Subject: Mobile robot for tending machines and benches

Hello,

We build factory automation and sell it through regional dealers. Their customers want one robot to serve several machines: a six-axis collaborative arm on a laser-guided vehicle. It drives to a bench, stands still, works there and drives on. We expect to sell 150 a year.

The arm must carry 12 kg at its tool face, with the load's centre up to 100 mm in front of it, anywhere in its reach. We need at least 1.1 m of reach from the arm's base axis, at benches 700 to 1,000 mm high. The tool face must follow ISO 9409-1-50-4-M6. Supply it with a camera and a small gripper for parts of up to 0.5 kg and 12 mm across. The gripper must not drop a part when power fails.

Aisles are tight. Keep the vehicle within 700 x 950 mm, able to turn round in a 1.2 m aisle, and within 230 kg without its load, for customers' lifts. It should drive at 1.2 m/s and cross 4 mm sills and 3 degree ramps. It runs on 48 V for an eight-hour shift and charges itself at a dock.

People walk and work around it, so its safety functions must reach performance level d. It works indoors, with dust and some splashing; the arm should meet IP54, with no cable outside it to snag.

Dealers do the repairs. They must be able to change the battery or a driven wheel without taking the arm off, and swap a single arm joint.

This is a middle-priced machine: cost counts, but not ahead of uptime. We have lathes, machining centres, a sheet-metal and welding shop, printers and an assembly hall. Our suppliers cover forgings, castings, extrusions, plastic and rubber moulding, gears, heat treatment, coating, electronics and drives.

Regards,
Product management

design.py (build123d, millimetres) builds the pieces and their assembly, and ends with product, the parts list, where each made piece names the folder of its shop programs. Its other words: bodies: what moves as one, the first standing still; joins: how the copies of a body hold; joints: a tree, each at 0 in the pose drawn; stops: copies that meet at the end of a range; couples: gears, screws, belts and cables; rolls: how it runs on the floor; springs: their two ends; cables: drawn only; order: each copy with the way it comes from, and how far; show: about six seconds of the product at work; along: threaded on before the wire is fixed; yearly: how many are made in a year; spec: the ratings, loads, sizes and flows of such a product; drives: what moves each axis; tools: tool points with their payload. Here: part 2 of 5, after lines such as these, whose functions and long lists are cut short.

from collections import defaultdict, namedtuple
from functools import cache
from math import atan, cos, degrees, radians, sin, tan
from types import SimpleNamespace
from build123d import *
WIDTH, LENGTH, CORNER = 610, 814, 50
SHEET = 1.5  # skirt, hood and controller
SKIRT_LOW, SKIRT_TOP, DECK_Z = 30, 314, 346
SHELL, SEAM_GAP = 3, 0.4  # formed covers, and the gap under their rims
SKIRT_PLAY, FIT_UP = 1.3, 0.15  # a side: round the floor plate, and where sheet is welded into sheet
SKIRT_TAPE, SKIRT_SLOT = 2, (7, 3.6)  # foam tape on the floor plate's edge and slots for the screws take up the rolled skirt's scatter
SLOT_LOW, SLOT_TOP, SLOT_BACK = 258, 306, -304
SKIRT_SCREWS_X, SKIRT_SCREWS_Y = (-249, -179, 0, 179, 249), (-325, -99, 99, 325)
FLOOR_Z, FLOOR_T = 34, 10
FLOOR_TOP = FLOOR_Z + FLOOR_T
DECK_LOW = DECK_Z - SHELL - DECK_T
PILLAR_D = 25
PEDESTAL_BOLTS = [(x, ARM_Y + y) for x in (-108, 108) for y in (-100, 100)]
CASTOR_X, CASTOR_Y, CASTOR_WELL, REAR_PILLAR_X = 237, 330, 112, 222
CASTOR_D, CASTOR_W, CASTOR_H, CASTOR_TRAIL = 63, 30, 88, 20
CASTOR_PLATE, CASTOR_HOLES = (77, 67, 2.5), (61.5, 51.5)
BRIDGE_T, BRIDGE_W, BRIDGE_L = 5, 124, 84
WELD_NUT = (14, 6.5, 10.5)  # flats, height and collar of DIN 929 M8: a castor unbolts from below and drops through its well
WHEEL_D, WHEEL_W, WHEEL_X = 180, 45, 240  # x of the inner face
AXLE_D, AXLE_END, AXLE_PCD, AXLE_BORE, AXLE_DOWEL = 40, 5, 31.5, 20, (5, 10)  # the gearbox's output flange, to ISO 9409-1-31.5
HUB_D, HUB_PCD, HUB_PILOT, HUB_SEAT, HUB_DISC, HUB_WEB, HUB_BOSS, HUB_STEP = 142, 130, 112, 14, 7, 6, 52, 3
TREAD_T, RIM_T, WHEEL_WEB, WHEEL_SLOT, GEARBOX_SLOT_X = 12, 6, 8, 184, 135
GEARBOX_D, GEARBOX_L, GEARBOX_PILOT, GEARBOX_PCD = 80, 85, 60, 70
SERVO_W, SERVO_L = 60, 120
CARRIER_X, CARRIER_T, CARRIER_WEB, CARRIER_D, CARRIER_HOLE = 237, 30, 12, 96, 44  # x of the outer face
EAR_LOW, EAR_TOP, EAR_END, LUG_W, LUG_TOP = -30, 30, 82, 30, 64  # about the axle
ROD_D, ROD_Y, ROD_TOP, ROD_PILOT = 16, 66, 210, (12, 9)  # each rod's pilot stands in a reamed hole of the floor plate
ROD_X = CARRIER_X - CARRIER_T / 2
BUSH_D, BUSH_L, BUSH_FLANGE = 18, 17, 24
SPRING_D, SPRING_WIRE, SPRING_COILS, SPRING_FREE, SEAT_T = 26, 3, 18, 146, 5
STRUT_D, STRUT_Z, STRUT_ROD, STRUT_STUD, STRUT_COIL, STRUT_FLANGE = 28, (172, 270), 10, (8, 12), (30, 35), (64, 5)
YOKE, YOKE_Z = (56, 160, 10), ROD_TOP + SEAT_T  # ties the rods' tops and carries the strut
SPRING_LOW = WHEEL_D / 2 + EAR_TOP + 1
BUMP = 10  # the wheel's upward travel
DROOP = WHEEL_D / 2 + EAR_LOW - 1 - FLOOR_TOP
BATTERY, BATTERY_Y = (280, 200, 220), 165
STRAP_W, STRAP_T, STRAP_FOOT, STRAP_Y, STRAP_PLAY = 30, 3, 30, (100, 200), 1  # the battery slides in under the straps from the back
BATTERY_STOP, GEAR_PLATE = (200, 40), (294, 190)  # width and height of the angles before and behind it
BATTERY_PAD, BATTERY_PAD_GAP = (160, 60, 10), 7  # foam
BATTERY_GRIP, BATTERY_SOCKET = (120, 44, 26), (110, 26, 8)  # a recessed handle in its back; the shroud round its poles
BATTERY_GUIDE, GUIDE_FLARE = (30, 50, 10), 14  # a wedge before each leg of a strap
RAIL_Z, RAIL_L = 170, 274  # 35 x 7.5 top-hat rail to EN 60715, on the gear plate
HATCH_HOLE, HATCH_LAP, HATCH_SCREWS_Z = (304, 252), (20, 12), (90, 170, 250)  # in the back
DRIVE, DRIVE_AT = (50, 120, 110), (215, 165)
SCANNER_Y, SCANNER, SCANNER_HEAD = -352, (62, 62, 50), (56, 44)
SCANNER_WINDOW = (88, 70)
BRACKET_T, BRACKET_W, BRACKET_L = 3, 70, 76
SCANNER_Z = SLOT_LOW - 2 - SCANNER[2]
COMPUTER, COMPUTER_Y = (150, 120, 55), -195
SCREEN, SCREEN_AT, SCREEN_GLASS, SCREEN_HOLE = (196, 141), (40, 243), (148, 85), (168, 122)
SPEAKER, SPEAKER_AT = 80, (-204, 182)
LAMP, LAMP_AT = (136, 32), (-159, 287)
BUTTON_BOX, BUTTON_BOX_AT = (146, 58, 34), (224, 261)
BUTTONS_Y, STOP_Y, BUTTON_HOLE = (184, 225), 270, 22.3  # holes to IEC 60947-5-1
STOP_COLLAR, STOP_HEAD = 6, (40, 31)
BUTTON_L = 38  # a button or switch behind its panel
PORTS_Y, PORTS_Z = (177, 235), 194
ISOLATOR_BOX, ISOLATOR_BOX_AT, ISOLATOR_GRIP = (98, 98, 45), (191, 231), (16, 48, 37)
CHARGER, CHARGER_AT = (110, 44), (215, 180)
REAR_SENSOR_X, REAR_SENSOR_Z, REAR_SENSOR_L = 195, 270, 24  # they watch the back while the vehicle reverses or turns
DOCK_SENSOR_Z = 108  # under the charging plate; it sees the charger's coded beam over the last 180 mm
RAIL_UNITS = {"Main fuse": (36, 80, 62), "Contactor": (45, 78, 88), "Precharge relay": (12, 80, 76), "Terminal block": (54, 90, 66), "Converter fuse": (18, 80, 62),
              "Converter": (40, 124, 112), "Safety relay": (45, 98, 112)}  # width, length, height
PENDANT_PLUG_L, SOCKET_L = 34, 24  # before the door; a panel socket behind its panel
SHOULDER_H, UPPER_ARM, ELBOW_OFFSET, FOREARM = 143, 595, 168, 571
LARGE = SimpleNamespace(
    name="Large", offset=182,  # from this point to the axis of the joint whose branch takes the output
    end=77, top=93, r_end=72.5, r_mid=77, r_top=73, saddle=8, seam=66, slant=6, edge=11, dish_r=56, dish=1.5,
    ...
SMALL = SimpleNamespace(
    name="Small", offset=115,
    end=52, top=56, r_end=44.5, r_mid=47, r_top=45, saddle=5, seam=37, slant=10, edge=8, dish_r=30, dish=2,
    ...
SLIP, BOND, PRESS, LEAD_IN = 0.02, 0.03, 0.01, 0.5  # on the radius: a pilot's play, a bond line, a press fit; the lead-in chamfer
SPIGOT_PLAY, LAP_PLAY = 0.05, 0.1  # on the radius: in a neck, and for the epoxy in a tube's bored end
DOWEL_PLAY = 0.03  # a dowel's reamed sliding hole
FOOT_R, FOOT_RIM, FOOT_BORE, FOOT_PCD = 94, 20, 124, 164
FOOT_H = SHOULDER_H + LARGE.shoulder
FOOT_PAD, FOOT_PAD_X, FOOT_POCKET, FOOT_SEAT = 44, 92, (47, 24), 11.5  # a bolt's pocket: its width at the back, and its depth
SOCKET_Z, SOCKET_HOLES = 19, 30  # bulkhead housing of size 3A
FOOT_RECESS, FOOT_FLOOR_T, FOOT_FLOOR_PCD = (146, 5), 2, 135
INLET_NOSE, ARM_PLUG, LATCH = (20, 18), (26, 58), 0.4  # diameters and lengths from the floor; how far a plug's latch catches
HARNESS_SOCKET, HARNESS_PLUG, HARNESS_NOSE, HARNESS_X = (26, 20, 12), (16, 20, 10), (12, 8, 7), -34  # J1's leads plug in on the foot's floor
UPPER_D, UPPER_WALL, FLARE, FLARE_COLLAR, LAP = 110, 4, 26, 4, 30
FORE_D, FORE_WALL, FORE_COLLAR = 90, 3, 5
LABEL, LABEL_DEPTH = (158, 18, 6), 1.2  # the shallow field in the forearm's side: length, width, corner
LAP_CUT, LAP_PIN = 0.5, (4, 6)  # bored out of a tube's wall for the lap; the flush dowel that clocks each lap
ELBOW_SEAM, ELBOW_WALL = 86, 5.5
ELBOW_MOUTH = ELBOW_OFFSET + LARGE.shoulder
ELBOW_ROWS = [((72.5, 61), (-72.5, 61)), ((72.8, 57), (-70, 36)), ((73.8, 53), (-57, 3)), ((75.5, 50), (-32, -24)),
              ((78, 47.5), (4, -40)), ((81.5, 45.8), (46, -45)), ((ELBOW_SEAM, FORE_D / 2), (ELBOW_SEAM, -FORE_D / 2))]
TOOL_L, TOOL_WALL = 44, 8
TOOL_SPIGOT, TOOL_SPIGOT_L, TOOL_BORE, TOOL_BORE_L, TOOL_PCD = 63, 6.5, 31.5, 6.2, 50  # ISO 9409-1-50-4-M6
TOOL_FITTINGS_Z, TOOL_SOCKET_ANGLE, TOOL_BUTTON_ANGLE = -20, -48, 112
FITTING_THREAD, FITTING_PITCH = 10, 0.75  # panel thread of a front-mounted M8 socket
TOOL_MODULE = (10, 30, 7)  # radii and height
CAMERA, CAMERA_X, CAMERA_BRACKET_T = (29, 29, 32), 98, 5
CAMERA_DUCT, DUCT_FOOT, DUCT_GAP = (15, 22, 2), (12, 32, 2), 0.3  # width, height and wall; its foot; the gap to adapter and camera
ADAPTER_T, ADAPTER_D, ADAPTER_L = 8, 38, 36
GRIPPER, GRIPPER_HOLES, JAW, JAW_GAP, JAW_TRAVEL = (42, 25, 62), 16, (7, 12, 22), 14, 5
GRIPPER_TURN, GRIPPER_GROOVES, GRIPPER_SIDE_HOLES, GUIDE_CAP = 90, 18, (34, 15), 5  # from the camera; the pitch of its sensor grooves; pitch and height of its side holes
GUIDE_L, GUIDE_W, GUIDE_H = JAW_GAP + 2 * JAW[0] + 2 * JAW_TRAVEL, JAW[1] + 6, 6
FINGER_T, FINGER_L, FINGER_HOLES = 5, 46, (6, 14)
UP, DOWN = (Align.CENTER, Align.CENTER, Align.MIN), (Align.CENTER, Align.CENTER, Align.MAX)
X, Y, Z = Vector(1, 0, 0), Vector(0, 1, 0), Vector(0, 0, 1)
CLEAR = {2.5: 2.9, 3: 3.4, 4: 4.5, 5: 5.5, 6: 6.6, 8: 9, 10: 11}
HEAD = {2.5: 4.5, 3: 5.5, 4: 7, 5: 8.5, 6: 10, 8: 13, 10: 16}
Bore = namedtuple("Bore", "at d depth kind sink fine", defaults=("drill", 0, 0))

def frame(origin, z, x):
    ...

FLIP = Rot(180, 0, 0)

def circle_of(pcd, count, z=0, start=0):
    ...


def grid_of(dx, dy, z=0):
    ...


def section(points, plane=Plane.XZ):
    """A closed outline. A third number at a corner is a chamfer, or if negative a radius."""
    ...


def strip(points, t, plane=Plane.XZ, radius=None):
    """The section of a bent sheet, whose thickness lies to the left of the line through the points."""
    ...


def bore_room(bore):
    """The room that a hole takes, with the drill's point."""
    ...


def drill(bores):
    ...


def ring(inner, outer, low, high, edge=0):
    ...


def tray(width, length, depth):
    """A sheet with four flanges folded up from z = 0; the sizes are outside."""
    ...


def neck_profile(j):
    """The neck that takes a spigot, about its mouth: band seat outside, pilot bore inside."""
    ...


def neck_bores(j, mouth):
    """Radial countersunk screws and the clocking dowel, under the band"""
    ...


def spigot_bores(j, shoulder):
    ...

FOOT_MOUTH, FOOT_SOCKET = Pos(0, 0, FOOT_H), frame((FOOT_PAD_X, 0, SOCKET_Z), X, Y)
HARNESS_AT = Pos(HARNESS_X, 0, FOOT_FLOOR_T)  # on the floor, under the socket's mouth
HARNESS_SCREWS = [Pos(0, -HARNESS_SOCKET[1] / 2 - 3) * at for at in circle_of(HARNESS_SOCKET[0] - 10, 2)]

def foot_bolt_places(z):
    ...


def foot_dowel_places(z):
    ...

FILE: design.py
def foot_floor_screw_places(z):
    return [at * FLIP for at in circle_of(FOOT_FLOOR_PCD, 3, z, 30)]


def foot_skin():
    """Rim, cone with four flared bolt pockets, and a pad on each side."""
    shoulder, (back, depth) = FOOT_H - LARGE.neck, FOOT_POCKET
    with BuildPart() as skin:
        revolve(section([(0, 0), (FOOT_R, 0), (FOOT_R - 0.4, FOOT_RIM), (LARGE.r_end, shoulder), (0, shoulder)]), Axis.Z)
        with BuildSketch(Plane.XY.offset(FOOT_RIM)):
            with Locations(*circle_of(2 * LARGE.r_end + 3 + depth, 4, 0, 45)):
                Trapezoid(back + 2 * depth, depth, 45, rotation=90)
        extrude(amount=FOOT_RIM, taper=-2, mode=Mode.SUBTRACT)
        with BuildSketch():
            Rectangle(2 * FOOT_PAD_X + 1.2, FOOT_PAD + 1.2)
        extrude(amount=shoulder, taper=1)
    return skin.part


def foot_bores():
    return [*neck_bores(LARGE, FOOT_MOUTH),
            *(Bore(at, CLEAR[8], FOOT_RIM + 1) for at in foot_bolt_places(FOOT_RIM)), *(Bore(at, 14, FOOT_RIM - FOOT_SEAT, "flat") for at in foot_bolt_places(FOOT_RIM)),
            *(Bore(at * FLIP, 6.1, 8) for at in foot_dowel_places(0)), *(Bore(at, 3, 6, "tap") for at in foot_floor_screw_places(FOOT_RECESS[1])),
            Bore(FOOT_SOCKET, 18, FOOT_PAD_X - FOOT_BORE / 2 + 2), *(Bore(FOOT_SOCKET * at, 3, 8.5, "tap") for at in circle_of(SOCKET_HOLES, 2))]


def make_foot():
    with BuildPart() as part:
        add(foot_skin())
        split(bisect_by=Plane.YZ.offset(FOOT_PAD_X), keep=Keep.BOTTOM)
        with Locations(FOOT_MOUTH * Pos(0, 0, -LARGE.neck - 1)):
            Cylinder(LARGE.spigot_r, LARGE.neck, align=UP, mode=Mode.SUBTRACT)
        revolve(section([*neck_profile(LARGE)[1:4], (LARGE.spigot_r, -LARGE.neck)], Plane(FOOT_MOUTH * Location(Plane.XZ))), Axis.Z)
        with Locations(FLIP):
            CounterBoreHole(FOOT_BORE / 2, FOOT_RECESS[0] / 2, FOOT_RECESS[1])
        drill(foot_bores())
    return part.part


def make_foot_floor():
    """Closes the foot from below and carries its connectors"""
    with BuildPart() as part:
        Cylinder(FOOT_RECESS[0] / 2 - 0.3, FOOT_FLOOR_T, align=UP)
        Hole(BUTTON_HOLE / 2)
        with Locations(*foot_floor_screw_places(0), *[HARNESS_AT * at for at in HARNESS_SCREWS]):
            Hole(CLEAR[3] / 2)
    return part.part


def inlet_nose():
    """From the flange outward, with the bead that the plug's latch takes."""
    r, length = INLET_NOSE[0] / 2, INLET_NOSE[1]
    return [(r, 3), (r, 6), (r + LATCH, 6), (r + LATCH, 7), (r, 9), (r, length, LEAD_IN), (0, length)]


def make_foot_inlet():
    return panel_body([(14, 0), (14, 3, 0.5), *inlet_nose()], SOCKET_L)


def make_arm_cable_plug():
    r, length = ARM_PLUG[0] / 2, ARM_PLUG[1]
    with BuildPart() as part:
        revolve(section([(0, length), (r - 5, length), (r, length - 10), (r, 3, 0.5), *inlet_nose()]), Axis.Z)
    return part.part


def harness_nose():
    """The part of the plug that enters the socket; the latch on its top keys it."""
    (width, length, height), middle = HARNESS_NOSE, HARNESS_SOCKET[2] / 2
    low, top = middle - height / 2, middle + height / 2
    with BuildPart() as part:
        extrude(section([(0, low), (0, top), (-2, top), (-2, top + LATCH), (-3, top + LATCH), (-5, top), (-length, top, LEAD_IN), (-length, low, LEAD_IN)], Plane.YZ), width / 2, both=True)
    return part.part


def make_harness_socket():
    with BuildPart() as part:
        Box(*HARNESS_SOCKET, align=(Align.CENTER, Align.MAX, Align.MIN))
        add(harness_nose(), mode=Mode.SUBTRACT)
        drill(back_bores(HARNESS_SCREWS, 3, 5.5))
    return part.part


def make_harness_plug():
    with BuildPart() as part:
        with Locations((0, 0, HARNESS_SOCKET[2] / 2)):
            Box(*HARNESS_PLUG, align=(Align.CENTER, Align.MIN, Align.CENTER))
        add(harness_nose())
    return part.part


def make_foot_socket():
    """Bulkhead housing with its locking lever and protective cover."""
    with BuildPart() as part:
        with BuildSketch():
            RectangleRounded(40, 28, 4)
            with Locations(*circle_of(SOCKET_HOLES, 2)):
                Circle(CLEAR[3] / 2, mode=Mode.SUBTRACT)
        extrude(amount=3)
        for z, size, height in ((3, 23, 22), (25, 19, 5), (30, 23, 14), (44, 12, 14)):
            with BuildSketch(Plane.XY.offset(z)):
                RectangleRounded(size, size + 3, 3)
            extrude(amount=height)
        for side in (-1, 1):
            extrude(section([(-7, 12), (3, 12), (13, 40), (13, 48), (5, 48)], Plane.XZ.offset(side * 14)), 1, both=True)  # the lever's cheeks
        with Locations((10, 0, 46)):
            Box(3, 28, 4)
    return part.part


def lap_pin_place(r, z, turn=0):
    return Rot(0, 0, turn) * frame((r, 0, z), X, Y)


def lap_pin_bore(at, wall):
    return Bore(at, LAP_PIN[0], wall + 2, "ream")


def upper_arm_end_blank():
    j, tube, lap = LARGE, UPPER_D / 2, UPPER_LAP_R
    with BuildPart() as part:
        revolve(section([(j.pocket_r, -j.neck, LEAD_IN), (j.spigot_r - SPIGOT_PLAY, -j.neck, 0.8), (j.spigot_r - SPIGOT_PLAY, 0), (j.r_end, 0), (j.r_end, FLARE_COLLAR + 2, -6), (tube, FLARE - 6, -12), (tube, FLARE),
                         (lap, FLARE), (lap, FLARE + LAP, 1), (lap - 3, FLARE + LAP, LEAD_IN), (lap - 3, FLARE_COLLAR + 8), (j.pocket_r, FLARE_COLLAR)]), Axis.Z)
    return part.part


def upper_arm_end_bores():
    return [*spigot_bores(LARGE, Location()), lap_pin_bore(lap_pin_place(UPPER_LAP_R, FLARE + LAP / 2), 3)]


def make_upper_arm_end():
    with BuildPart() as part:
        add(upper_arm_end_blank())
        drill(upper_arm_end_bores())
    return part.part


UPPER_TUBE = (UPPER_D, UPPER_WALL, UPPER_ARM - 2 * (LARGE.mouth + FLARE))
FORE_TUBE = (FORE_D, FORE_WALL, FOREARM - ELBOW_SEAM - SMALL.mouth - FORE_COLLAR)
UPPER_LAP_R = UPPER_D / 2 - UPPER_WALL + LAP_CUT - LAP_PLAY
FORE_LAP_R = FORE_D / 2 - FORE_WALL + LAP_CUT - LAP_PLAY
ELBOW_NECK = frame((0, ELBOW_MOUTH, 0), Y, X)


def link_tube_blank(d, wall, length):
    """Drawn tube, faced and bored true for a lap at each end."""
    bore, seat, deep = d / 2 - wall, d / 2 - wall + LAP_CUT, LAP + 1
    with BuildPart() as part:
        revolve(section([(seat, 0, LEAD_IN), (d / 2, 0), (d / 2, length), (seat, length, LEAD_IN), (seat, length - deep), (bore, length - deep), (bore, deep), (seat, deep)]), Axis.Z)
    return part.part


def link_tube_bores(d, wall, length):
    """Both dowel holes lie on one line, which sets the link's two axes parallel."""
    return [Bore(lap_pin_place(d / 2, z), LAP_PIN[0] + DOWEL_PLAY, wall + 2, "ream") for z in (LAP / 2, length - LAP / 2)]


def link_tube(*sizes):
    with BuildPart() as part:
        add(link_tube_blank(*sizes))
        drill(link_tube_bores(*sizes))
    return part.part


def make_upper_arm_tube():
    return link_tube(*UPPER_TUBE)


def label_outline():
    with BuildSketch(Plane((-FORE_D / 2, 0, FORE_TUBE[2] / 2), x_dir=Z, z_dir=-X)) as outline:
        RectangleRounded(*LABEL)
    return outline.sketch


def make_forearm_tube():
    with BuildPart() as part:
        add(link_tube(*FORE_TUBE))
        extrude(label_outline(), -LABEL_DEPTH, mode=Mode.SUBTRACT)
    return part.part


def forearm_end_blank():
    j = SMALL
    with BuildPart() as part:
        revolve(section([(j.pocket_r, -j.neck, LEAD_IN), (j.spigot_r - SPIGOT_PLAY, -j.neck, 0.8), (j.spigot_r - SPIGOT_PLAY, 0), (FORE_D / 2, 0, 0.3), (FORE_D / 2, FORE_COLLAR), (FORE_LAP_R, FORE_COLLAR),
                         (FORE_LAP_R, FORE_COLLAR + LAP, 1), (FORE_LAP_R - 3, FORE_COLLAR + LAP, LEAD_IN), (FORE_LAP_R - 3, FORE_COLLAR + 8), (j.pocket_r, FORE_COLLAR)]), Axis.Z)
    return part.part


def forearm_end_bores():
    return [*spigot_bores(SMALL, Location()), lap_pin_bore(lap_pin_place(FORE_LAP_R, FORE_COLLAR + LAP / 2, 180), 3)]


def make_forearm_end():
    with BuildPart() as part:
        add(forearm_end_blank())
        drill(forearm_end_bores())
    return part.part


@cache
def elbow_body(hollow=False):
    """The bend from the third joint's output into the forearm; hollow gives the room in it."""
    walls = [LARGE.r_end - LARGE.branch_r, 7, *[ELBOW_WALL] * 3, 6, 8] if hollow else [0] * len(ELBOW_ROWS)
    with BuildPart() as body:
        for (inside, back), wall in zip(ELBOW_ROWS, walls):
            across = Vector(*inside) - Vector(*back)
            with BuildSketch(Plane(Vector(*back) + across / 2, x_dir=across, z_dir=across.cross(Z))):
                Circle(across.length / 2 - wall)
        loft()
    return body.part


def elbow_bores():
    return [*neck_bores(LARGE, ELBOW_NECK), lap_pin_bore(frame((ELBOW_SEAM + LAP / 2, FORE_LAP_R, 0), Y, X), ELBOW_WALL)]


def make_elbow():
    j, bore = LARGE, FORE_D / 2 - 8
    with BuildPart() as part:
        add(elbow_body())
        add(elbow_body(True), mode=Mode.SUBTRACT)
        with Locations(ELBOW_NECK * Pos(0, 0, -j.neck - 1)):
            Cylinder(j.spigot_r, j.neck, align=UP, mode=Mode.SUBTRACT)
        revolve(section([*neck_profile(j)[1:4], (j.spigot_r, -j.neck)], Plane(ELBOW_NECK * Location(Plane.XZ))), Axis.Y)
        revolve(section([(ELBOW_SEAM, bore), (ELBOW_SEAM, FORE_LAP_R), (ELBOW_SEAM + LAP, FORE_LAP_R, 1), (ELBOW_SEAM + LAP, bore)], Plane.XY), Axis.X)
        drill(elbow_bores())
    return part.part


# ---------------------------------------------------------------- tool flange, camera and gripper
TOOL_FACE = Pos(0, 0, -TOOL_L - TOOL_SPIGOT_L) * FLIP
TOOL_SOCKET, TOOL_BUTTON = (Rot(0, 0, angle) * Pos(SMALL.r_end, 0, TOOL_FITTINGS_Z) * Rot(0, 90, 0) for angle in (TOOL_SOCKET_ANGLE, TOOL_BUTTON_ANGLE))
TOOL_DOWEL = Pos(TOOL_PCD / 2, 0, 0)


def tool_screw_places(z):
    return circle_of(TOOL_PCD, 4, z, 45)


def tool_flange_blank():
    j, face = SMALL, -TOOL_L - TOOL_SPIGOT_L
    with BuildPart() as part:
        revolve(section([*neck_profile(j), (j.r_end - TOOL_WALL, -j.neck - 1), (j.r_end - TOOL_WALL, TOOL_WALL - TOOL_L), (8, TOOL_WALL - TOOL_L), (8, face + TOOL_BORE_L),
                         (TOOL_BORE / 2, face + TOOL_BORE_L), (TOOL_BORE / 2, face, 1), (TOOL_SPIGOT / 2 - SLIP, face, 1), (TOOL_SPIGOT / 2 - SLIP, -TOOL_L), (j.r_end, -TOOL_L, -3)]), Axis.Z)
    return part.part


def tool_flange_bores():
    fittings = [bore for at in (TOOL_SOCKET, TOOL_BUTTON) for bore in (Bore(at, 14, 3, "flat"), Bore(at, FITTING_THREAD, TOOL_WALL + 3, "tap", fine=FITTING_PITCH))]
    return [*neck_bores(SMALL, Location()), *fittings, *(Bore(TOOL_FACE * at, 6, 9, "tap") for at in tool_screw_places(0)), Bore(TOOL_FACE * TOOL_DOWEL, 6, 7.2, "ream")]


def make_tool_flange():
    with BuildPart() as part:
        add(tool_flange_blank())
        drill(tool_flange_bores())
    return part.part


def make_tool_fitting():
    """Body of the M8 tool socket and of the free-drive button."""
    with BuildPart() as part:
        revolve(section([(0, -9), (FITTING_THREAD / 2, -9, 0.5), (FITTING_THREAD / 2, 0), (6.5, 0), (6.5, 2.5, 0.5), (4, 2.5), (4, 1.5), (0, 1.5)]), Axis.Z)
    return part.part


def make_tool_module():
    """Lies in the tool flange and feeds the gripper, the camera and the socket"""
    inner, outer, height = TOOL_MODULE
    return ring(inner, outer, TOOL_WALL - TOOL_L, TOOL_WALL - TOOL_L + height, 1)


def camera_screw_places(z):
    return [Pos(CAMERA_X, 0, z) * at for at in circle_of(20, 2, 0, 90)]


def camera_bracket_blank():
    with BuildPart() as part:
        with BuildSketch():
            with BuildLine():
                hub = CenterArc((0, 0), TOOL_SPIGOT / 2, 80, 200)
                end = CAMERA_X + CAMERA[0] / 2 + 2
                FilletPolyline(hub @ 0, (end, CAMERA[1] / 2 + 1), (end, -CAMERA[1] / 2 - 1), hub @ 1, radius=3)
            make_face()
            Circle(TOOL_BORE / 2 - 0.5, mode=Mode.SUBTRACT)
            with Locations(*tool_screw_places(0)):
                Circle(CLEAR[6] / 2, mode=Mode.SUBTRACT)
        extrude(amount=CAMERA_BRACKET_T)
    return part.part


def make_camera_bracket():
    with BuildPart() as part:
        add(camera_bracket_blank())
        Hole(TOOL_BORE / 2)  # on the adapter's pilot
        drill(camera_bracket_bores())
    return part.part


def camera_bracket_bores():
    return [*(Bore(at * FLIP, CLEAR[3], CAMERA_BRACKET_T + 1) for at in camera_screw_places(0)), Bore(TOOL_DOWEL * FLIP, 6 + DOWEL_PLAY, CAMERA_BRACKET_T + 2, "ream"),
            *(Bore(at, 3, CAMERA_BRACKET_T + 1.5, "tap") for at in duct_screw_places(CAMERA_BRACKET_T))]


def camera_bores():
    return [Bore(at * FLIP, 3, 6.5, "tap") for at in camera_screw_places(0)]


def make_camera():
    with BuildPart() as part:
        with Locations((CAMERA_X, 0, 0)):
            Box(*CAMERA, align=UP)
        chamfer(part.edges().filter_by(Axis.Z), 1.5)
        with Locations((CAMERA_X, 0, CAMERA[2])):
            Cylinder(11, 5, align=UP)  # lens
        drill(camera_bores())
    return part.part


CAMERA_LEAD = frame((ADAPTER_D / 2, 0, ADAPTER_T + 6), X, Y)


def duct_screw_places(z):
    return [Pos((TOOL_SPIGOT / 2 + CAMERA_X - CAMERA[0] / 2) / 2, 0, z) * at for at in circle_of(24, 2, 0, 90)]


def make_camera_duct():
    """Covers the camera's lead from the adapter's neck to the camera; bracket and adapter close it from below."""
    (width, height, wall), foot, far = CAMERA_DUCT, DUCT_FOOT[2], CAMERA_X - CAMERA[0] / 2 - DUCT_GAP
    with BuildPart() as part:
        Box(far, width, height, align=(Align.MIN, Align.CENTER, Align.MIN))
        with Locations(((TOOL_SPIGOT / 2 + CAMERA_X - CAMERA[0] / 2) / 2, 0, 0)):
            Box(*DUCT_FOOT, align=UP)
        Box(far, width - 2 * wall, height - wall, align=(Align.MIN, Align.CENTER, Align.MIN), mode=Mode.SUBTRACT)
        Cylinder(TOOL_SPIGOT / 2 + DUCT_GAP, ADAPTER_T + DUCT_GAP, align=UP, mode=Mode.SUBTRACT)
        Cylinder(ADAPTER_D / 2 + DUCT_GAP, height, align=UP, mode=Mode.SUBTRACT)
        with Locations(*duct_screw_places(foot)):
            Hole(CLEAR[3] / 2, foot)
    return part.part


def gripper_adapter_blank():
    pilot, nose = TOOL_BORE / 2 - SLIP, -CAMERA_BRACKET_T - 5
    with BuildPart() as part:
        revolve(section([(12.5, nose, LEAD_IN), (pilot, nose, 1), (pilot, 0), (TOOL_SPIGOT / 2, 0, LEAD_IN), (TOOL_SPIGOT / 2, ADAPTER_T, 1), (ADAPTER_D / 2, ADAPTER_T), (ADAPTER_D / 2, ADAPTER_L, 1),
                         (4, ADAPTER_L), (4, ADAPTER_L - 6), (12.5, ADAPTER_L - 6)]), Axis.Z)
    return part.part


def gripper_screw_places(z, turn=GRIPPER_TURN):
    return [at * FLIP for at in circle_of(GRIPPER_HOLES, 2, z, 90 + turn)]


def gripper_adapter_bores():
    return [*(Bore(at, CLEAR[6], ADAPTER_T + 1) for at in tool_screw_places(ADAPTER_T)), Bore(TOOL_DOWEL * FLIP, 6.1, 5),
            *(Bore(at * FLIP, CLEAR[4], 7) for at in gripper_screw_places(ADAPTER_L)),
            Bore(CAMERA_LEAD, 6, 8)]


def make_gripper_adapter():
    with BuildPart() as part:
        add(gripper_adapter_blank())
        drill(gripper_adapter_bores())
    return part.part


def gripper_bores():
    return [Bore(at, 4, 8, "tap") for at in gripper_screw_places(0, turn=0)]


def make_gripper_body():
    wide, deep, tall = GRIPPER
    pitch, height = GRIPPER_SIDE_HOLES
    with BuildPart() as part:
        Box(wide, deep, tall, align=UP)
        chamfer(part.edges().filter_by(Axis.Z), 1.5)
        with Locations(*grid_of(GRIPPER_GROOVES, deep), *circle_of(wide, 2)):
            Cylinder(1.5, tall, align=UP, mode=Mode.SUBTRACT)  # sensor grooves
        with Locations(*[frame((x * pitch / 2, deep / 2, height), Y, X) for x in (-1, 1)]):
            Hole(CLEAR[3] / 2, deep)  # for mounting by its side
        with Locations((0, 0, tall)):
            Box(GUIDE_L, GUIDE_W, GUIDE_H, align=UP)  # the jaws' guide
        with Locations((0, 0, tall + 1)):
            Box(GUIDE_L, JAW[1] + 4.1, 3.1, align=UP, mode=Mode.SUBTRACT)
            Box(GUIDE_L, JAW[1] + 0.1, GUIDE_H, align=UP, mode=Mode.SUBTRACT)
            Box(2 * FINGER_T, GUIDE_W, GUIDE_H - 1, align=UP)
            Box(GUIDE_L, JAW[1] - 2, 4, align=DOWN, mode=Mode.SUBTRACT)  # room of the racks
        drill(gripper_bores())
    return part.part


def make_gripper_end_cap():
    """It closes the jaws' guide."""
    with BuildPart() as part:
        with Locations(((GUIDE_L + GUIDE_CAP) / 2, 0, 0)):
            Box(GUIDE_CAP, GRIPPER[1], GUIDE_H, align=DOWN)
        chamfer(part.edges().filter_by(Axis.Z).group_by(Axis.X)[-1], 1)
    return part.part


def make_gripper_jaw():
    with BuildPart() as part:
        with Locations((JAW_GAP / 2 + JAW[0] / 2, 0, -4.95)):
            Box(JAW[0], JAW[1] + 4, 3, align=UP)
            Box(JAW[0], JAW[1], JAW[2] + 4.95, align=UP)
            Box(JAW[0], 4, 1, align=(Align.CENTER, Align.MIN, Align.MAX))
        with Locations((JAW_GAP / 2 + JAW[0], 0.5, -5.95)):
            Box(JAW_GAP + JAW[0], 4, 2.5, align=(Align.MAX, Align.MIN, Align.MAX))  # rack
        with Locations(*[frame((JAW_GAP / 2 + JAW[0], 0, z + 1), X, Y) for z in FINGER_HOLES]):
            Hole(CLEAR[3] / 2, JAW[0])
    return part.part


def finger_bores():
    return [Bore(Pos(z, 0, FINGER_T), 3, FINGER_T + 1.5, "tap") for z in FINGER_HOLES]


def finger_blank():
    half = JAW[1] / 2
    with BuildPart() as part:
        extrude(section([(0, -half, -1), (JAW[2], -half), (FINGER_L, -half / 2, -1), (FINGER_L, half / 2, -1), (JAW[2], half), (0, half, -1)], Plane.XY), FINGER_T, dir=Z)
    return part.part


def make_finger():
    with BuildPart() as part:
        add(finger_blank())
        drill(finger_bores())
    return part.part


# ---------------------------------------------------------------- chassis
def side(sign, y, z, inset=0):
    """A place on the panel side (1) or the far side (-1), looking out."""
    return frame((sign * (WIDTH / 2 - inset), y, z), sign * X, sign * Y)


def end(sign, x, z, inset=0):
    """A place on the back (1) or the front (-1), looking out."""
    return frame((x, sign * (LENGTH / 2 - inset), z), sign * Y, -sign * X)


def skirt_screw_places(inset=0):
    z = FLOOR_Z + FLOOR_T / 2
    return [*(end(s, x, z, inset) for s in (-1, 1) for x in SKIRT_SCREWS_X if x or s < 0), *(side(s, y, z, inset) for s in (-1, 1) for y in SKIRT_SCREWS_Y)]


def inside_skirt(play=SKIRT_PLAY, mode=Mode.ADD):
    inset = SHEET + play
    return RectangleRounded(WIDTH - 2 * inset, LENGTH - 2 * inset, CORNER - inset, mode=mode)


STRAP_SCREWS = [(s * (BATTERY[0] / 2 + STRAP_PLAY + STRAP_T + STRAP_FOOT - 10), y) for y in STRAP_Y for s in (-1, 1)]
STOP_AT = Pos(0, BATTERY_Y - BATTERY[1] / 2, FLOOR_TOP) * Rot(0, 0, 180)
GEAR_AT = Pos(0, BATTERY_Y + BATTERY[1] / 2 + BATTERY_PAD_GAP, FLOOR_TOP)
RAIL = frame((0, STRAP_T, RAIL_Z - FLOOR_TOP), Y, Z)  # on the gear plate
RAIL_SCREWS = circle_of(RAIL_L - 16, 2, 0, 90)


def angle_screw_places(width):
    return [Pos(s * (width / 2 - 12), STRAP_T + STRAP_FOOT - 10, STRAP_T) for s in (-1, 1)]


ANGLE_SCREWS = [at * hole for at, size in ((STOP_AT, BATTERY_STOP), (GEAR_AT, GEAR_PLATE)) for hole in angle_screw_places(size[0])]
DRIVE_SCREWS = [(x * DRIVE_AT[0], DRIVE_AT[1] + y * (DRIVE[1] / 2 + 7)) for x in (-1, 1) for y in (-1, 1)]
BRACKET_BACK = SCANNER_Y + BRACKET_L / 2
BRACKET_SCREWS = [(s * 22, BRACKET_BACK + 19) for s in (-1, 1)]
ROD_PLACES = [(x * ROD_X, y * ROD_Y) for x in (-1, 1) for y in (-1, 1)]


def floor_plate_bores():
    tapped = [(8, STRAP_SCREWS), (8, [(at.position.X, at.position.Y) for at in ANGLE_SCREWS]), (4, DRIVE_SCREWS), (5, BRACKET_SCREWS)]
    return [*(Bore(Pos(x, y, FLOOR_TOP), d, FLOOR_T + 3, "tap") for d, places in tapped for x, y in places),
            *(Bore(Pos(x, y, FLOOR_TOP), ROD_PILOT[0], FLOOR_T + 2, "ream") for x, y in ROD_PLACES), *(Bore(at, 3, 6, "tap") for at in skirt_screw_places(SHEET + SKIRT_PLAY))]


def floor_plate_blank():
    with BuildPart() as part:
        with BuildSketch(Plane.XY.offset(FLOOR_Z)):
            inside_skirt()
            with GridLocations(2 * CASTOR_X, 2 * CASTOR_Y, 2, 2):
                Circle(CASTOR_WELL / 2, mode=Mode.SUBTRACT)
            with GridLocations(WIDTH, 0, 2, 1):
                RectangleRounded(WIDTH - 2 * WHEEL_X + 8, WHEEL_SLOT, 5, mode=Mode.SUBTRACT)
                RectangleRounded(WIDTH - 2 * GEARBOX_SLOT_X, GEARBOX_D, 5, mode=Mode.SUBTRACT)
            with Locations(*PEDESTAL_BOLTS):
                Circle(CLEAR[10] / 2, mode=Mode.SUBTRACT)
        extrude(amount=FLOOR_T)
    return part.part


def make_floor_plate():
    with BuildPart() as part:
        add(floor_plate_blank())
        drill(floor_plate_bores())
    return part.part


def make_skirt_tape():
    """Runs round one end of the floor plate, from wheel slot to wheel slot."""
    with BuildPart() as part:
        with BuildSketch(Plane.XY.offset(FLOOR_Z)):
            inside_skirt(SKIRT_PLAY - SKIRT_TAPE)
            inside_skirt(mode=Mode.SUBTRACT)
            with Locations((0, -WHEEL_SLOT / 2)):
                Rectangle(WIDTH, LENGTH, align=(Align.CENTER, Align.MIN), mode=Mode.SUBTRACT)
        extrude(amount=FLOOR_T)
        with Locations(*skirt_screw_places()):
            Hole(CLEAR[3] / 2, SHEET + SKIRT_TAPE)
    return part.part


BRIDGE_H = CASTOR_H + BRIDGE_T - FLOOR_TOP
PILLAR_L, REAR_PILLAR_L = DECK_LOW - FLOOR_TOP, DECK_LOW - CASTOR_H - BRIDGE_T
ROD_L = ROD_TOP - FLOOR_TOP + ROD_PILOT[1]


def make_castor_bridge():
    with BuildPart() as part:
        extrude(strip([(BRIDGE_W / 2, 0), (BRIDGE_W / 2, BRIDGE_H), (-BRIDGE_W / 2, BRIDGE_H), (-BRIDGE_W / 2, 0)], BRIDGE_T), BRIDGE_L / 2, both=True)
        with Locations(*grid_of(*CASTOR_HOLES[::-1], BRIDGE_H)):
            Hole(WELD_NUT[2] / 2, BRIDGE_T)
    return part.part


def rod_bores(length, thread, ends=2):
    return [Bore(at, thread, 2.5 * thread, "tap") for at in (Pos(0, 0, length), FLIP)[:ends]]


def rod_blank(d, length):
    with BuildPart() as part:
        Cylinder(d / 2, length, align=UP)
        chamfer(part.edges().filter_by(GeomType.CIRCLE), 0.8)
    return part.part


def tapped_rod(d, length, thread, ends=2):
    with BuildPart() as part:
        add(rod_blank(d, length))
        drill(rod_bores(length, thread, ends))
    return part.part


def make_pillar():
    return tapped_rod(PILLAR_D, PILLAR_L, 10)


def make_rear_pillar():
    return tapped_rod(PILLAR_D, REAR_PILLAR_L, 6, ends=1)


def guide_rod_blank():
    pilot, shoulder = ROD_PILOT[0] / 2 - PRESS, ROD_PILOT[1]
    with BuildPart() as part:
        revolve(section([(0, 0), (pilot, 0, LEAD_IN), (pilot, shoulder), (ROD_D / 2, shoulder), (ROD_D / 2, ROD_L, 0.8), (0, ROD_L)]), Axis.Z)
    return part.part


def make_guide_rod():
    with BuildPart() as part:
        add(guide_rod_blank())
        drill(rod_bores(ROD_L, 8))
    return part.part


def make_castor_plate():
    length, width, t = CASTOR_PLATE
    with BuildPart() as part:
        with BuildSketch():
            RectangleRounded(length, width, 6)
            with GridLocations(*CASTOR_HOLES, 2, 2):
                Circle(4.25, mode=Mode.SUBTRACT)
        extrude(amount=-t)
        revolve(section([(0, -t), (18, -t), (23, -6.5), (5, -6.5), (5, -14.1), (7.5, -14.1), (6, -16.5), (0, -16.5)]), Axis.Z)  # upper race and king pin
    return part.part


CASTOR_AXLE = frame((-CASTOR_TRAIL, 0, CASTOR_D / 2 - CASTOR_H), Y, X)


def make_castor_fork():
    with BuildPart() as part:
        extrude(strip([(18.5, -CASTOR_H), (18.5, -11.5), (-18.5, -11.5), (-18.5, -CASTOR_H)], 2.5, Plane.YZ), CASTOR_D, both=True)
        extrude(section([(25, -11), (-25, -11), (-CASTOR_TRAIL - 12, CASTOR_D / 2 - CASTOR_H - 10, -9), (-CASTOR_TRAIL + 8, CASTOR_D / 2 - CASTOR_H - 10, -9)]), CASTOR_D, both=True, mode=Mode.INTERSECT)
        revolve(section([(0, -11.5), (25, -11.5), (23, -6.6), (0, -6.6)]), Axis.Z)  # lower race
        Hole(5.1, 20)
        with Locations(CASTOR_AXLE):
            Cylinder(4, 37)
    return part.part


def make_castor_wheel():
    r, half = CASTOR_D / 2, CASTOR_W / 2
    with BuildPart() as part:
        revolve(section([(4.05, -15.9), (9, -15.9), (9, -5), (r - 10, -5), (r - 10, -half), (r - 2, -half, -3), (r, -4, -20), (r, 4, -20), (r - 2, half, -3), (r - 10, half), (r - 10, 5), (9, 5), (9, 15.9), (4.05, 15.9)]), Axis.Z)
    return part.part


# ---------------------------------------------------------------- wheel units: z runs outward along the axle from the carrier's outer face
def gearbox_screw_places(z):
    return circle_of(GEARBOX_PCD, 4, z, 45)


def carrier_outline():
    with BuildSketch() as outline:
        Circle(CARRIER_D / 2)
        with Locations((0, (EAR_LOW + EAR_TOP) / 2)):
            Rectangle(2 * EAR_END, EAR_TOP - EAR_LOW)
        Rectangle(LUG_W, LUG_TOP, align=(Align.CENTER, Align.MIN))  # takes the strut's rod
        fillet(outline.vertices().filter_by(lambda v: abs(v.Y) > 1), 8)
    return outline.sketch


def bush_places():
    return [frame((s * ROD_Y, y, -CARRIER_T / 2), up * Y, X) for s in (-1, 1) for y, up in ((EAR_TOP, 1), (EAR_LOW, -1))]


def carrier_rod_bores():
    strut = Bore(frame((0, LUG_TOP, -CARRIER_T / 2), Y, X), STRUT_STUD[0], STRUT_STUD[1] + 2.5, "tap")
    return [*(Bore(at, BUSH_D, EAR_TOP - EAR_LOW + 2, "ream") for at in bush_places()[::2]), strut]


def make_wheel_carrier():
    with BuildPart() as part:
        extrude(carrier_outline(), -CARRIER_T)
        revolve(section([(0, 0), (CARRIER_HOLE / 2, 0), (CARRIER_HOLE / 2, 4 - CARRIER_WEB), (GEARBOX_PILOT / 2 + SLIP, 4 - CARRIER_WEB), (GEARBOX_PILOT / 2 + SLIP, -CARRIER_WEB),
                         (GEARBOX_D / 2 + 0.5, -CARRIER_WEB), (GEARBOX_D / 2 + 0.5, -CARRIER_T), (0, -CARRIER_T)]), Axis.Z, mode=Mode.SUBTRACT)
        with Locations(*gearbox_screw_places(0)):
            Hole(CLEAR[6] / 2, CARRIER_WEB)
        drill(carrier_rod_bores())
    return part.part


def gearbox_bores():
    return [Bore(at, 6, 10, "tap") for at in gearbox_screw_places(-CARRIER_WEB)]

def make_gear_motor_case():
    back, bore = -CARRIER_WEB - GEARBOX_L, AXLE_D / 2 + 0.05
    with BuildPart() as part:
        revolve(section([(bore, 3 - CARRIER_WEB), (GEARBOX_PILOT / 2, 3 - CARRIER_WEB, LEAD_IN), (GEARBOX_PILOT / 2, -CARRIER_WEB), (GEARBOX_D / 2, -CARRIER_WEB, 1), (GEARBOX_D / 2, back, 2), (0, back),
                         (0, -40), (bore, -40)]), Axis.Z)
        with BuildSketch(Plane.XY.offset(back)):
            RectangleRounded(SERVO_W, SERVO_W, 8)
        extrude(amount=-SERVO_L)  # servo motor with brake and encoder
        with Locations((0, SERVO_W / 2, back - SERVO_L + 25)):
            Box(22, 20, 30)  # its sockets
        drill(gearbox_bores())
    return part.part


WHEEL_Z = WHEEL_X - CARRIER_X
AXLE_DOWEL_AT, *AXLE_SCREWS = circle_of(AXLE_PCD, 8, AXLE_END)


def axle_bores():
    return [*(Bore(at, 5, 8, "tap") for at in AXLE_SCREWS), Bore(AXLE_DOWEL_AT, AXLE_DOWEL[0], AXLE_DOWEL[1] / 2, "flat")]


def make_gear_motor_shaft():
    with BuildPart() as part:
        revolve(section([(0, -39.9), (AXLE_D / 2, -39.9), (AXLE_D / 2, AXLE_END, LEAD_IN), (AXLE_BORE / 2, AXLE_END), (AXLE_BORE / 2, AXLE_END - 4), (0, AXLE_END - 4)]), Axis.Z)
        drill(axle_bores())
    return part.part


def wheel_screw_places(z):
    return circle_of(HUB_PCD, 6, z)


def wheel_hub_blank():
    back, nose, web, front = HUB_SEAT - HUB_DISC, AXLE_END - HUB_STEP, AXLE_END + HUB_WEB, HUB_SEAT + HUB_STEP
    socket, well, pilot = AXLE_D / 2 + SLIP, AXLE_D / 2 + 2, HUB_PILOT / 2 - SPIGOT_PLAY
    with BuildPart() as part:
        revolve(section([(AXLE_BORE / 2, AXLE_END), (socket, AXLE_END), (socket, nose, LEAD_IN), (HUB_BOSS / 2, nose, LEAD_IN), (HUB_BOSS / 2, back), (HUB_D / 2, back, LEAD_IN), (HUB_D / 2, HUB_SEAT, 1),
                         (pilot, HUB_SEAT), (pilot, front, LEAD_IN), (well, front, LEAD_IN), (well, web), (AXLE_BORE / 2, web)]), Axis.Z)
    return part.part


def wheel_hub_bores():
    on_web = Pos(0, 0, HUB_WEB)
    return [*(Bore(on_web * at, CLEAR[5], HUB_WEB + 1) for at in AXLE_SCREWS), Bore(on_web * AXLE_DOWEL_AT, AXLE_DOWEL[0] + DOWEL_PLAY, HUB_WEB + 2, "ream"),
            *(Bore(at, 6, HUB_DISC + 2.5, "tap") for at in wheel_screw_places(HUB_SEAT))]


def make_wheel_hub():
    """Stays on the gearbox; it centres the wheel and brings its screws out to where they pass below the skirt."""
    with BuildPart() as part:
        add(wheel_hub_blank())
        drill(wheel_hub_bores())
    return part.part


def make_wheel_centre():
    rim, bore, outer, web = WHEEL_D / 2 - TREAD_T, HUB_PILOT / 2, WHEEL_Z + WHEEL_W, HUB_SEAT + WHEEL_WEB
    with BuildPart() as part:
        revolve(section([(bore, HUB_SEAT, LEAD_IN), (rim - RIM_T, HUB_SEAT), (rim - RIM_T, WHEEL_Z, 1), (rim, WHEEL_Z), (rim, outer), (rim - RIM_T, outer), (rim - RIM_T, web), (bore, web)]), Axis.Z)
        with Locations(*wheel_screw_places(web)):
            Hole(CLEAR[6] / 2, WHEEL_WEB)
    return part.part


def make_wheel_tread():
    return ring(WHEEL_D / 2 - TREAD_T, WHEEL_D / 2, WHEEL_Z, WHEEL_Z + WHEEL_W, -2)


def make_guide_bush():
    with BuildPart() as part:
        revolve(section([(ROD_D / 2 + SLIP, 1), (BUSH_FLANGE / 2, 1), (BUSH_FLANGE / 2, 0), (BUSH_D / 2 + 2 * PRESS, 0), (BUSH_D / 2 + 2 * PRESS, 1 - BUSH_L, 0.3), (ROD_D / 2 + SLIP, 1 - BUSH_L)]), Axis.Z)
    return part.part


def make_wheel_spring():
    return ring(SPRING_D / 2 - SPRING_WIRE, SPRING_D / 2, 0, ROD_TOP - SPRING_LOW)


def make_spring_seat():
    """Holds the spring down; its sleeve guides the spring and ends the wheel's upward travel."""
    sleeve, low = SPRING_D / 2 - SPRING_WIRE - 0.3, SPRING_LOW + BUMP - ROD_TOP
    with BuildPart() as part:
        revolve(section([(CLEAR[8] / 2, SEAT_T), (SPRING_D / 2 + 0.5, SEAT_T, LEAD_IN), (SPRING_D / 2 + 0.5, 0), (sleeve, 0), (sleeve, low, 0.3), (ROD_D / 2 + 0.25, low), (ROD_D / 2 + 0.25, 0), (CLEAR[8] / 2, 0)]), Axis.Z)
    return part.part


def strut_screw_places(z):
    return circle_of(STRUT_FLANGE[0] - 16, 2, z, 90)


def yoke_blank():
    with BuildPart() as part:
        add(block(*YOKE, 20))
        Hole(STRUT_D / 2 + 0.5)
        with GridLocations(0, 2 * ROD_Y, 1, 2):
            Hole(CLEAR[8] / 2)
    return part.part


def yoke_bores():
    return [Bore(at, 6, YOKE[2] + 2.5, "tap") for at in strut_screw_places(YOKE[2])]


def make_yoke():
    with BuildPart() as part:
        add(yoke_blank())
        drill(yoke_bores())
    return part.part


STRUT_FOOT = WHEEL_D / 2 + LUG_TOP
PISTON_Z = STRUT_Z[0] + DROOP + 12


def make_strut_case():
    """An oil-filled cylinder whose valve is shut without current; the origin lies under its flange."""
    low, top = (z - YOKE_Z - YOKE[2] for z in STRUT_Z)
    rod, bore, coil = STRUT_ROD / 2 + 0.05, STRUT_D / 2 - 2, STRUT_COIL[0] / 2
    with BuildPart() as part:
        revolve(section([(0, low), (STRUT_D / 2, low, 1), (STRUT_D / 2, top), (coil, top), (coil, top + STRUT_COIL[1], 2), (0, top + STRUT_COIL[1])]), Axis.Z)
        add(block(STRUT_D + 8, *STRUT_FLANGE, 12))
        with Locations(*strut_screw_places(STRUT_FLANGE[1])):
            Hole(CLEAR[6] / 2, STRUT_FLANGE[1])
        revolve(section([(0, low), (rod, low), (rod, low + 10), (bore, low + 10), (bore, low + 48), (0, low + 48)]), Axis.Z, mode=Mode.SUBTRACT)
    return part.part


def make_strut_rod():
    (stud, length), rod, piston, z = STRUT_STUD, STRUT_ROD / 2, STRUT_D / 2 - 2.05, PISTON_Z - STRUT_FOOT
    with BuildPart() as part:
        revolve(section([(0, -length), (stud / 2, -length, 1), (stud / 2, 0), (rod, 0), (rod, z), (piston, z), (piston, z + 8), (0, z + 8)]), Axis.Z)
        with BuildSketch():
            RegularPolygon(HEAD[stud] / 2, 6, major_radius=False)
        extrude(amount=5)
    return part.part


# ---------------------------------------------------------------- supply and control in the vehicle
def block(width, length, height, corner):
    with BuildPart() as part:
        with BuildSketch():
            RectangleRounded(width, length, corner)
        extrude(amount=height)
    return part.part


def make_battery():
    width, height, depth = BATTERY_GRIP
    with BuildPart() as part:
        Box(*BATTERY, align=UP)
        fillet(part.edges(), 6)
        with Locations((0, BATTERY[1] / 2 - 20, BATTERY[2])):
            Box(*BATTERY_SOCKET, align=UP)  # plus, charging socket and minus lie sunk in this insulating shroud
        with Locations((0, BATTERY[1] / 2, BATTERY[2] / 2)):
            Box(width, depth, height, align=(Align.CENTER, Align.MAX, Align.CENTER), mode=Mode.SUBTRACT)
            Box(width, 6, 12, align=(Align.CENTER, Align.MAX, Align.MIN))  # the handle's bar
    return part.part


def make_battery_guide():
    """Leads the pack from the hatch's width in between a strap's legs."""
    width, length, t = BATTERY_GUIDE
    with BuildPart() as part:
        extrude(section([(0, 0), (width, 0), (width, length, -3), (GUIDE_FLARE, length), (0, 6)], Plane.XY), t / 2, both=True)
    return part.part


def make_battery_strap():
    x, top = BATTERY[0] / 2 + STRAP_PLAY, BATTERY[2] + STRAP_PLAY
    with BuildPart() as part:
        extrude(strip([(-x - STRAP_T - STRAP_FOOT, 0), (-x, 0), (-x, top), (x, top), (x, 0), (x + STRAP_T + STRAP_FOOT, 0)], STRAP_T), STRAP_W / 2, both=True)
        with Locations(*[(x, 0, STRAP_T) for x, y in STRAP_SCREWS[:2]]):
            Hole(CLEAR[8] / 2, STRAP_T)
    return part.part


def battery_angle(width, height):
    """Stands on the floor plate with its back toward the battery."""
    with BuildPart() as part:
        extrude(strip([(0, height), (0, 0), (STRAP_T + STRAP_FOOT, 0)], STRAP_T, Plane.YZ), width / 2, both=True)
        with Locations(*angle_screw_places(width)):
            Hole(CLEAR[8] / 2, STRAP_T)
    return part.part


def make_battery_stop():
    return battery_angle(*BATTERY_STOP)


def make_gear_plate():
    """Carries fuses and switchgear just behind the hatch, and presses the battery against its stop."""
    with BuildPart() as part:
        add(battery_angle(*GEAR_PLATE))
        with Locations(*[RAIL * at for at in RAIL_SCREWS]):
            Hole(CLINCH[5][0] / 2, STRAP_T)
    return part.part


def make_battery_pad():
    return block(*BATTERY_PAD, 5)


def make_rail():
    with BuildPart() as part:
        extrude(section([(-17.5, 7.5), (-12.5, 7.5), (-12.5, 1), (12.5, 1), (12.5, 7.5), (17.5, 7.5), (17.5, 6.5), (13.5, 6.5), (13.5, 0), (-13.5, 0), (-13.5, 6.5), (-17.5, 6.5)]), RAIL_L / 2, both=True)
        with Locations(*[at * Pos(0, 0, 1) for at in RAIL_SCREWS]):
            Hole(CLEAR[5] / 2, 1)
    return part.part


def rail_unit(name):
    """A unit that clips over the rail; the leads enter its two ends."""
    width, length, height = RAIL_UNITS[name]
    x, shoulder = length / 2, height - 14
    with BuildPart() as part:
        extrude(section([(-x, -4), (-17.5, -4), (-17.5, 0), (17.5, 0), (17.5, -4), (x, -4), (x, shoulder), (x - 16, shoulder), (x - 16, height, 2), (16 - x, height, 2), (16 - x, shoulder), (-x, shoulder)]), width / 2, both=True)
    return part.part


def make_wheel_drive():
    width, length, height = DRIVE
    with BuildPart() as part:
        Box(width, length + 28, 3, align=UP)
        Box(width, length, height, align=UP)
        with GridLocations(0, length + 14, 1, 2):
            Hole(CLEAR[4] / 2)
        with Locations(*[(width / 2, y, 10) for y in range(-48, 49, 12)]):
            Box(16, 6, height, align=UP, mode=Mode.SUBTRACT)  # cooling fins
    return part.part


def computer_screw_places(z):
    return grid_of(COMPUTER[0] + 16, COMPUTER[1] - 40, z)


def make_computer():
    width, length, height = COMPUTER
    with BuildPart() as part:
        Box(width + 30, length - 20, 2, align=UP)
        Box(width, length, height, align=UP)
        with Locations(*computer_screw_places(2)):
            Hole(CLEAR[4] / 2, 2)
        with Locations(*[(x, 0, height) for x in range(-60, 61, 12)]):
            Box(6, length, 16, mode=Mode.SUBTRACT)  # cooling fins
    return part.part


def scanner_screw_places(z):
    return [at * FLIP for at in grid_of(44, 36, z)]


def scanner_bores():
    return [Bore(at, 4, 7, "tap") for at in scanner_screw_places(0)]


def make_scanner():
    with BuildPart() as part:
        add(block(*SCANNER, 6))
        with Locations((0, 0, SCANNER[2])):
            Cone(SCANNER_HEAD[0] / 2, SCANNER_HEAD[0] / 2 - 3, SCANNER_HEAD[1], align=UP)
        drill(scanner_bores())
    return part.part


def make_scanner_bracket():
    with BuildPart() as part:
        extrude(strip([(BRACKET_BACK + 30, FLOOR_TOP + BRACKET_T), (BRACKET_BACK, FLOOR_TOP + BRACKET_T), (BRACKET_BACK, SCANNER_Z), (BRACKET_BACK - BRACKET_L, SCANNER_Z)], BRACKET_T, Plane.YZ), BRACKET_W / 2, both=True)
        with Locations(*[(x, y, FLOOR_TOP + BRACKET_T) for x, y in BRACKET_SCREWS]):
            Hole(CLEAR[5] / 2, BRACKET_T)
        with Locations(*[Pos(0, SCANNER_Y, SCANNER_Z) * at for at in scanner_screw_places(-BRACKET_T)]):
            Hole(CLEAR[4] / 2, BRACKET_T)
    return part.part


# ---------------------------------------------------------------- skirt and its fittings
SCREEN_SCREWS, SPEAKER_SCREWS, CHARGER_SCREWS = grid_of(SCREEN[0] - 14, SCREEN[1] - 16), circle_of(SPEAKER - 16, 2), circle_of(CHARGER[0] - 16, 2)
CHARGER_LEADS = circle_of(CHARGER[0] / 2 - 7, 2)
CHARGER_PLACE, HATCH = end(1, *CHARGER_AT) * Rot(0, 0, 90), end(1, 0, FLOOR_TOP + HATCH_HOLE[1] / 2)
REAR_SENSORS = [end(1, s * REAR_SENSOR_X, REAR_SENSOR_Z) for s in (-1, 1)]
DOCK_SENSOR = end(1, CHARGER_AT[0], DOCK_SENSOR_Z)
HATCH_SCREWS = [Pos(s * (HATCH_HOLE[0] + HATCH_LAP[0]) / 2, z - HATCH.position.Z) for s in (-1, 1) for z in HATCH_SCREWS_Z]


def make_skirt():
    with BuildPart() as part:
        with BuildSketch(Plane.XY.offset(SKIRT_LOW)):
            RectangleRounded(WIDTH, LENGTH, CORNER)
            RectangleRounded(WIDTH - 2 * SHEET, LENGTH - 2 * SHEET, CORNER - SHEET, mode=Mode.SUBTRACT)
            with Locations((0, LENGTH / 2)):
                Rectangle(0.2, 4 * SHEET, mode=Mode.SUBTRACT)  # welded seam
        extrude(amount=SKIRT_TOP - SEAM_GAP - SKIRT_LOW)
        with Locations((0, SLOT_BACK, SLOT_LOW)):
            Box(WIDTH, LENGTH, SKIRT_TOP - SLOT_LOW, align=(Align.CENTER, Align.MAX, Align.MIN), mode=Mode.SUBTRACT)  # scanner slot
        for at, size in ((side(1, *SCREEN_AT), SCREEN_HOLE), (side(1, *BUTTON_BOX_AT), BUTTON_BOX[:2]), (side(-1, *ISOLATOR_BOX_AT), ISOLATOR_BOX[:2]), (HATCH, HATCH_HOLE)):
            with BuildSketch(at):
                RectangleRounded(*size, 2)
            extrude(amount=-SHEET, mode=Mode.SUBTRACT)
        for sign in (-1, 1):
            with BuildSketch(side(sign, *LAMP_AT)):
                SlotOverall(*LAMP)
            extrude(amount=-SHEET, mode=Mode.SUBTRACT)
        with BuildSketch(*skirt_screw_places()):
            SlotOverall(*SKIRT_SLOT)
        extrude(amount=-SHEET, mode=Mode.SUBTRACT)
        small = [*(side(1, *SCREEN_AT) * at for at in SCREEN_SCREWS), *(side(1, *SPEAKER_AT) * at for at in SPEAKER_SCREWS)]
        for d, places in ((CLEAR[3], small), (BUTTON_HOLE, [*(side(1, y, PORTS_Z) for y in PORTS_Y), *REAR_SENSORS, DOCK_SENSOR]), (CLEAR[5], [CHARGER_PLACE * at for at in CHARGER_SCREWS]),
                          (CLINCH[5][0], [HATCH * at for at in HATCH_SCREWS]), (16, [side(1, *SPEAKER_AT), *(CHARGER_PLACE * at for at in CHARGER_LEADS)])):
            with Locations(*places):
                Hole(d / 2, SHEET)
    return part.part


def make_hatch():
    """Comes off for fuses, switchgear, battery and wheel drives"""
    with BuildPart() as part:
        add(block(HATCH_HOLE[0] + 2 * HATCH_LAP[0], HATCH_HOLE[1] + 2 * HATCH_LAP[1], SHEET, 8))
        with Locations(*[at * Pos(0, 0, SHEET) for at in HATCH_SCREWS]):
            Hole(3.5, SHEET)
    return part.part


def make_slot_lip():
    """Carries the skirt's upper edge round the front, over the slot."""
    x, y = WIDTH / 2, -LENGTH / 2
    with BuildPart() as part:
        extrude(strip([(-x, SLOT_BACK), (-x, y), (x, y), (x, SLOT_BACK)], SHEET, Plane.XY.offset(SLOT_TOP), CORNER - SHEET), SKIRT_TOP - SEAM_GAP - SLOT_TOP, dir=Z)
    return part.part


def make_slot_floor():
    back = SLOT_BACK + SHEET
    with BuildPart() as part:
        extrude(strip([(-LENGTH / 2, SLOT_LOW - SHEET), (back, SLOT_LOW - SHEET), (back, SLOT_TOP)], SHEET, Plane.YZ), WIDTH / 2, both=True)
        with BuildSketch():
            inside_skirt(FIT_UP)
            with Locations((0, SCANNER_Y)):
                RectangleRounded(*SCANNER_WINDOW, 3, mode=Mode.SUBTRACT)
        extrude(amount=SKIRT_TOP, mode=Mode.INTERSECT)
    return part.part


def make_slot_ceiling():
    with BuildPart() as part:
        with BuildSketch(Plane.XY.offset(SLOT_TOP)):
            inside_skirt(FIT_UP)
            with Locations((0, SLOT_BACK + 8)):
                Rectangle(WIDTH, LENGTH, align=(Align.CENTER, Align.MIN), mode=Mode.SUBTRACT)
        extrude(amount=SHEET)
    return part.part


def recess_box(size, holes):
    with BuildPart() as part:
        add(tray(size[0] + 2 * SHEET, size[1] + 2 * SHEET, size[2]))
        with Locations(*[(x, 0, SHEET) for x in holes]):
            Hole(BUTTON_HOLE / 2, SHEET)
    return part.part


def make_button_box():
    return recess_box(BUTTON_BOX, [y - BUTTON_BOX_AT[0] for y in (*BUTTONS_Y, STOP_Y)])


def make_isolator_box():
    return recess_box(ISOLATOR_BOX, [0])


def panel_body(front, behind=BUTTON_L):
    """A fitting for a 22 mm hole: the given outline before the panel, thread and contacts behind it."""
    with BuildPart() as part:
        revolve(section([(0, -behind), (10, -behind), (10, -14), (11, -13), (11, 0), *front]), Axis.Z)
    return part.part


def make_panel_nut():
    with BuildPart() as part:
        with BuildSketch():
            RegularPolygon(13, 6, major_radius=False)
            Circle(11, mode=Mode.SUBTRACT)
        extrude(amount=5)
    return part.part


def make_green_button():
    return panel_body([(14.5, 0), (14.5, 19, 1), (12.5, 19), (12.5, 21, -1), (0, 21)])


def make_stop_button_body():
    return panel_body([(14.5, 0), (14.5, STOP_COLLAR, 1), (0, STOP_COLLAR)])


def make_stop_button_head():
    r, top = STOP_HEAD[0] / 2, STOP_HEAD[1]
    with BuildPart() as part:
        revolve(section([(0, STOP_COLLAR), (13, STOP_COLLAR), (13, top - 10, -2), (r, top - 9), (r, top - 2, -4), (0, top)]), Axis.Z)
    return part.part


def make_port():
    with BuildPart() as part:
        add(panel_body([(12, 0), (12, 10, -2), (0, 10)], 24))
        add(block(26, 31, 2.5, 3.5))
        with Locations((0, 13, 2.5)):
            Box(12, 5, 6, align=UP)  # the cap's hinge
        with Locations((-9.5, 12, 2.5), (9.5, -12, 2.5)):
            Cone(2.7, 1.8, 1.5, align=UP)  # screw heads
    return part.part


def make_rear_sensor():
    return panel_body([(13, 0), (13, 3, 1), (9, 3), (9, 2), (0, 2)], REAR_SENSOR_L)


def make_isolator():
    with BuildPart() as part:
        add(panel_body([(12, 0), (12, 5), (0, 5)]))
        add(block(64, 64, 5, 4))
        with Locations((0, 0, 5)):
            Cylinder(22, 8, align=UP)
        with BuildSketch(Plane.XY.offset(5)):
            RectangleRounded(*ISOLATOR_GRIP[:2], 5)
        extrude(amount=ISOLATOR_GRIP[2], taper=4)
    return part.part


def back_bores(places, thread, depth):
    return [Bore(at * FLIP, thread, depth, "tap") for at in places]


def make_screen_case():
    with BuildPart() as part:
        add(block(*SCREEN, 7, 4))
        Box(SCREEN_HOLE[0] - 3, SCREEN_HOLE[1] - 3, 28, align=DOWN)
        with Locations((0, -SCREEN_HOLE[1] / 2, -16)):
            Box(SCREEN_HOLE[0], 40, 12, align=DOWN, mode=Mode.SUBTRACT)  # the back is stepped along its lower edge
        with Locations((0, 0, 7)):
            Box(SCREEN[0] - 8, SCREEN[1] - 8, 0.5, align=DOWN, mode=Mode.SUBTRACT)
        add([bore_room(b._replace(kind="flat")) for b in back_bores(SCREEN_SCREWS, 3, 5.5)], mode=Mode.SUBTRACT)
    return part.part


def make_screen_front():
    with BuildPart() as part:
        with Locations((0, 0, 6.5)):
            Box(SCREEN[0] - 8, SCREEN[1] - 8, 0.5, align=UP)
            Box(*SCREEN_GLASS, 0.5, align=UP, mode=Mode.SUBTRACT)
    return part.part


def make_screen_glass():
    with BuildPart() as part:
        with Locations((0, 0, 6.5)):
            Box(*SCREEN_GLASS, 0.5, align=UP)
    return part.part


def make_speaker():
    with BuildPart() as part:
        add(block(SPEAKER, SPEAKER, 13, 7))
        revolve(section([(29, 13), (29, 11), (32, 11), (32, 13)]), Axis.Z, mode=Mode.SUBTRACT)
        drill(back_bores(SPEAKER_SCREWS, 3, 5.5))
    return part.part


def make_lamp_lens():
    with BuildPart() as part:
        with BuildSketch():
            SlotOverall(LAMP[0] + 14, LAMP[1] + 14)
        extrude(amount=-3)
    return part.part


def make_lamp_bar():
    return block(LAMP[0] - 16, 18, 6, 2)


def make_charging_block():
    with BuildPart() as part:
        add(block(*CHARGER, 14, 4))
        with Locations(*CHARGER_LEADS):
            Hole(4)
        drill(back_bores(CHARGER_SCREWS, 5, 9.5))
    return part.part


def make_charging_contact():
    with BuildPart() as part:
        add(block(36, 30, 3, 3))
        Cylinder(4.01, 22, align=DOWN)  # terminal stud
    return part.part
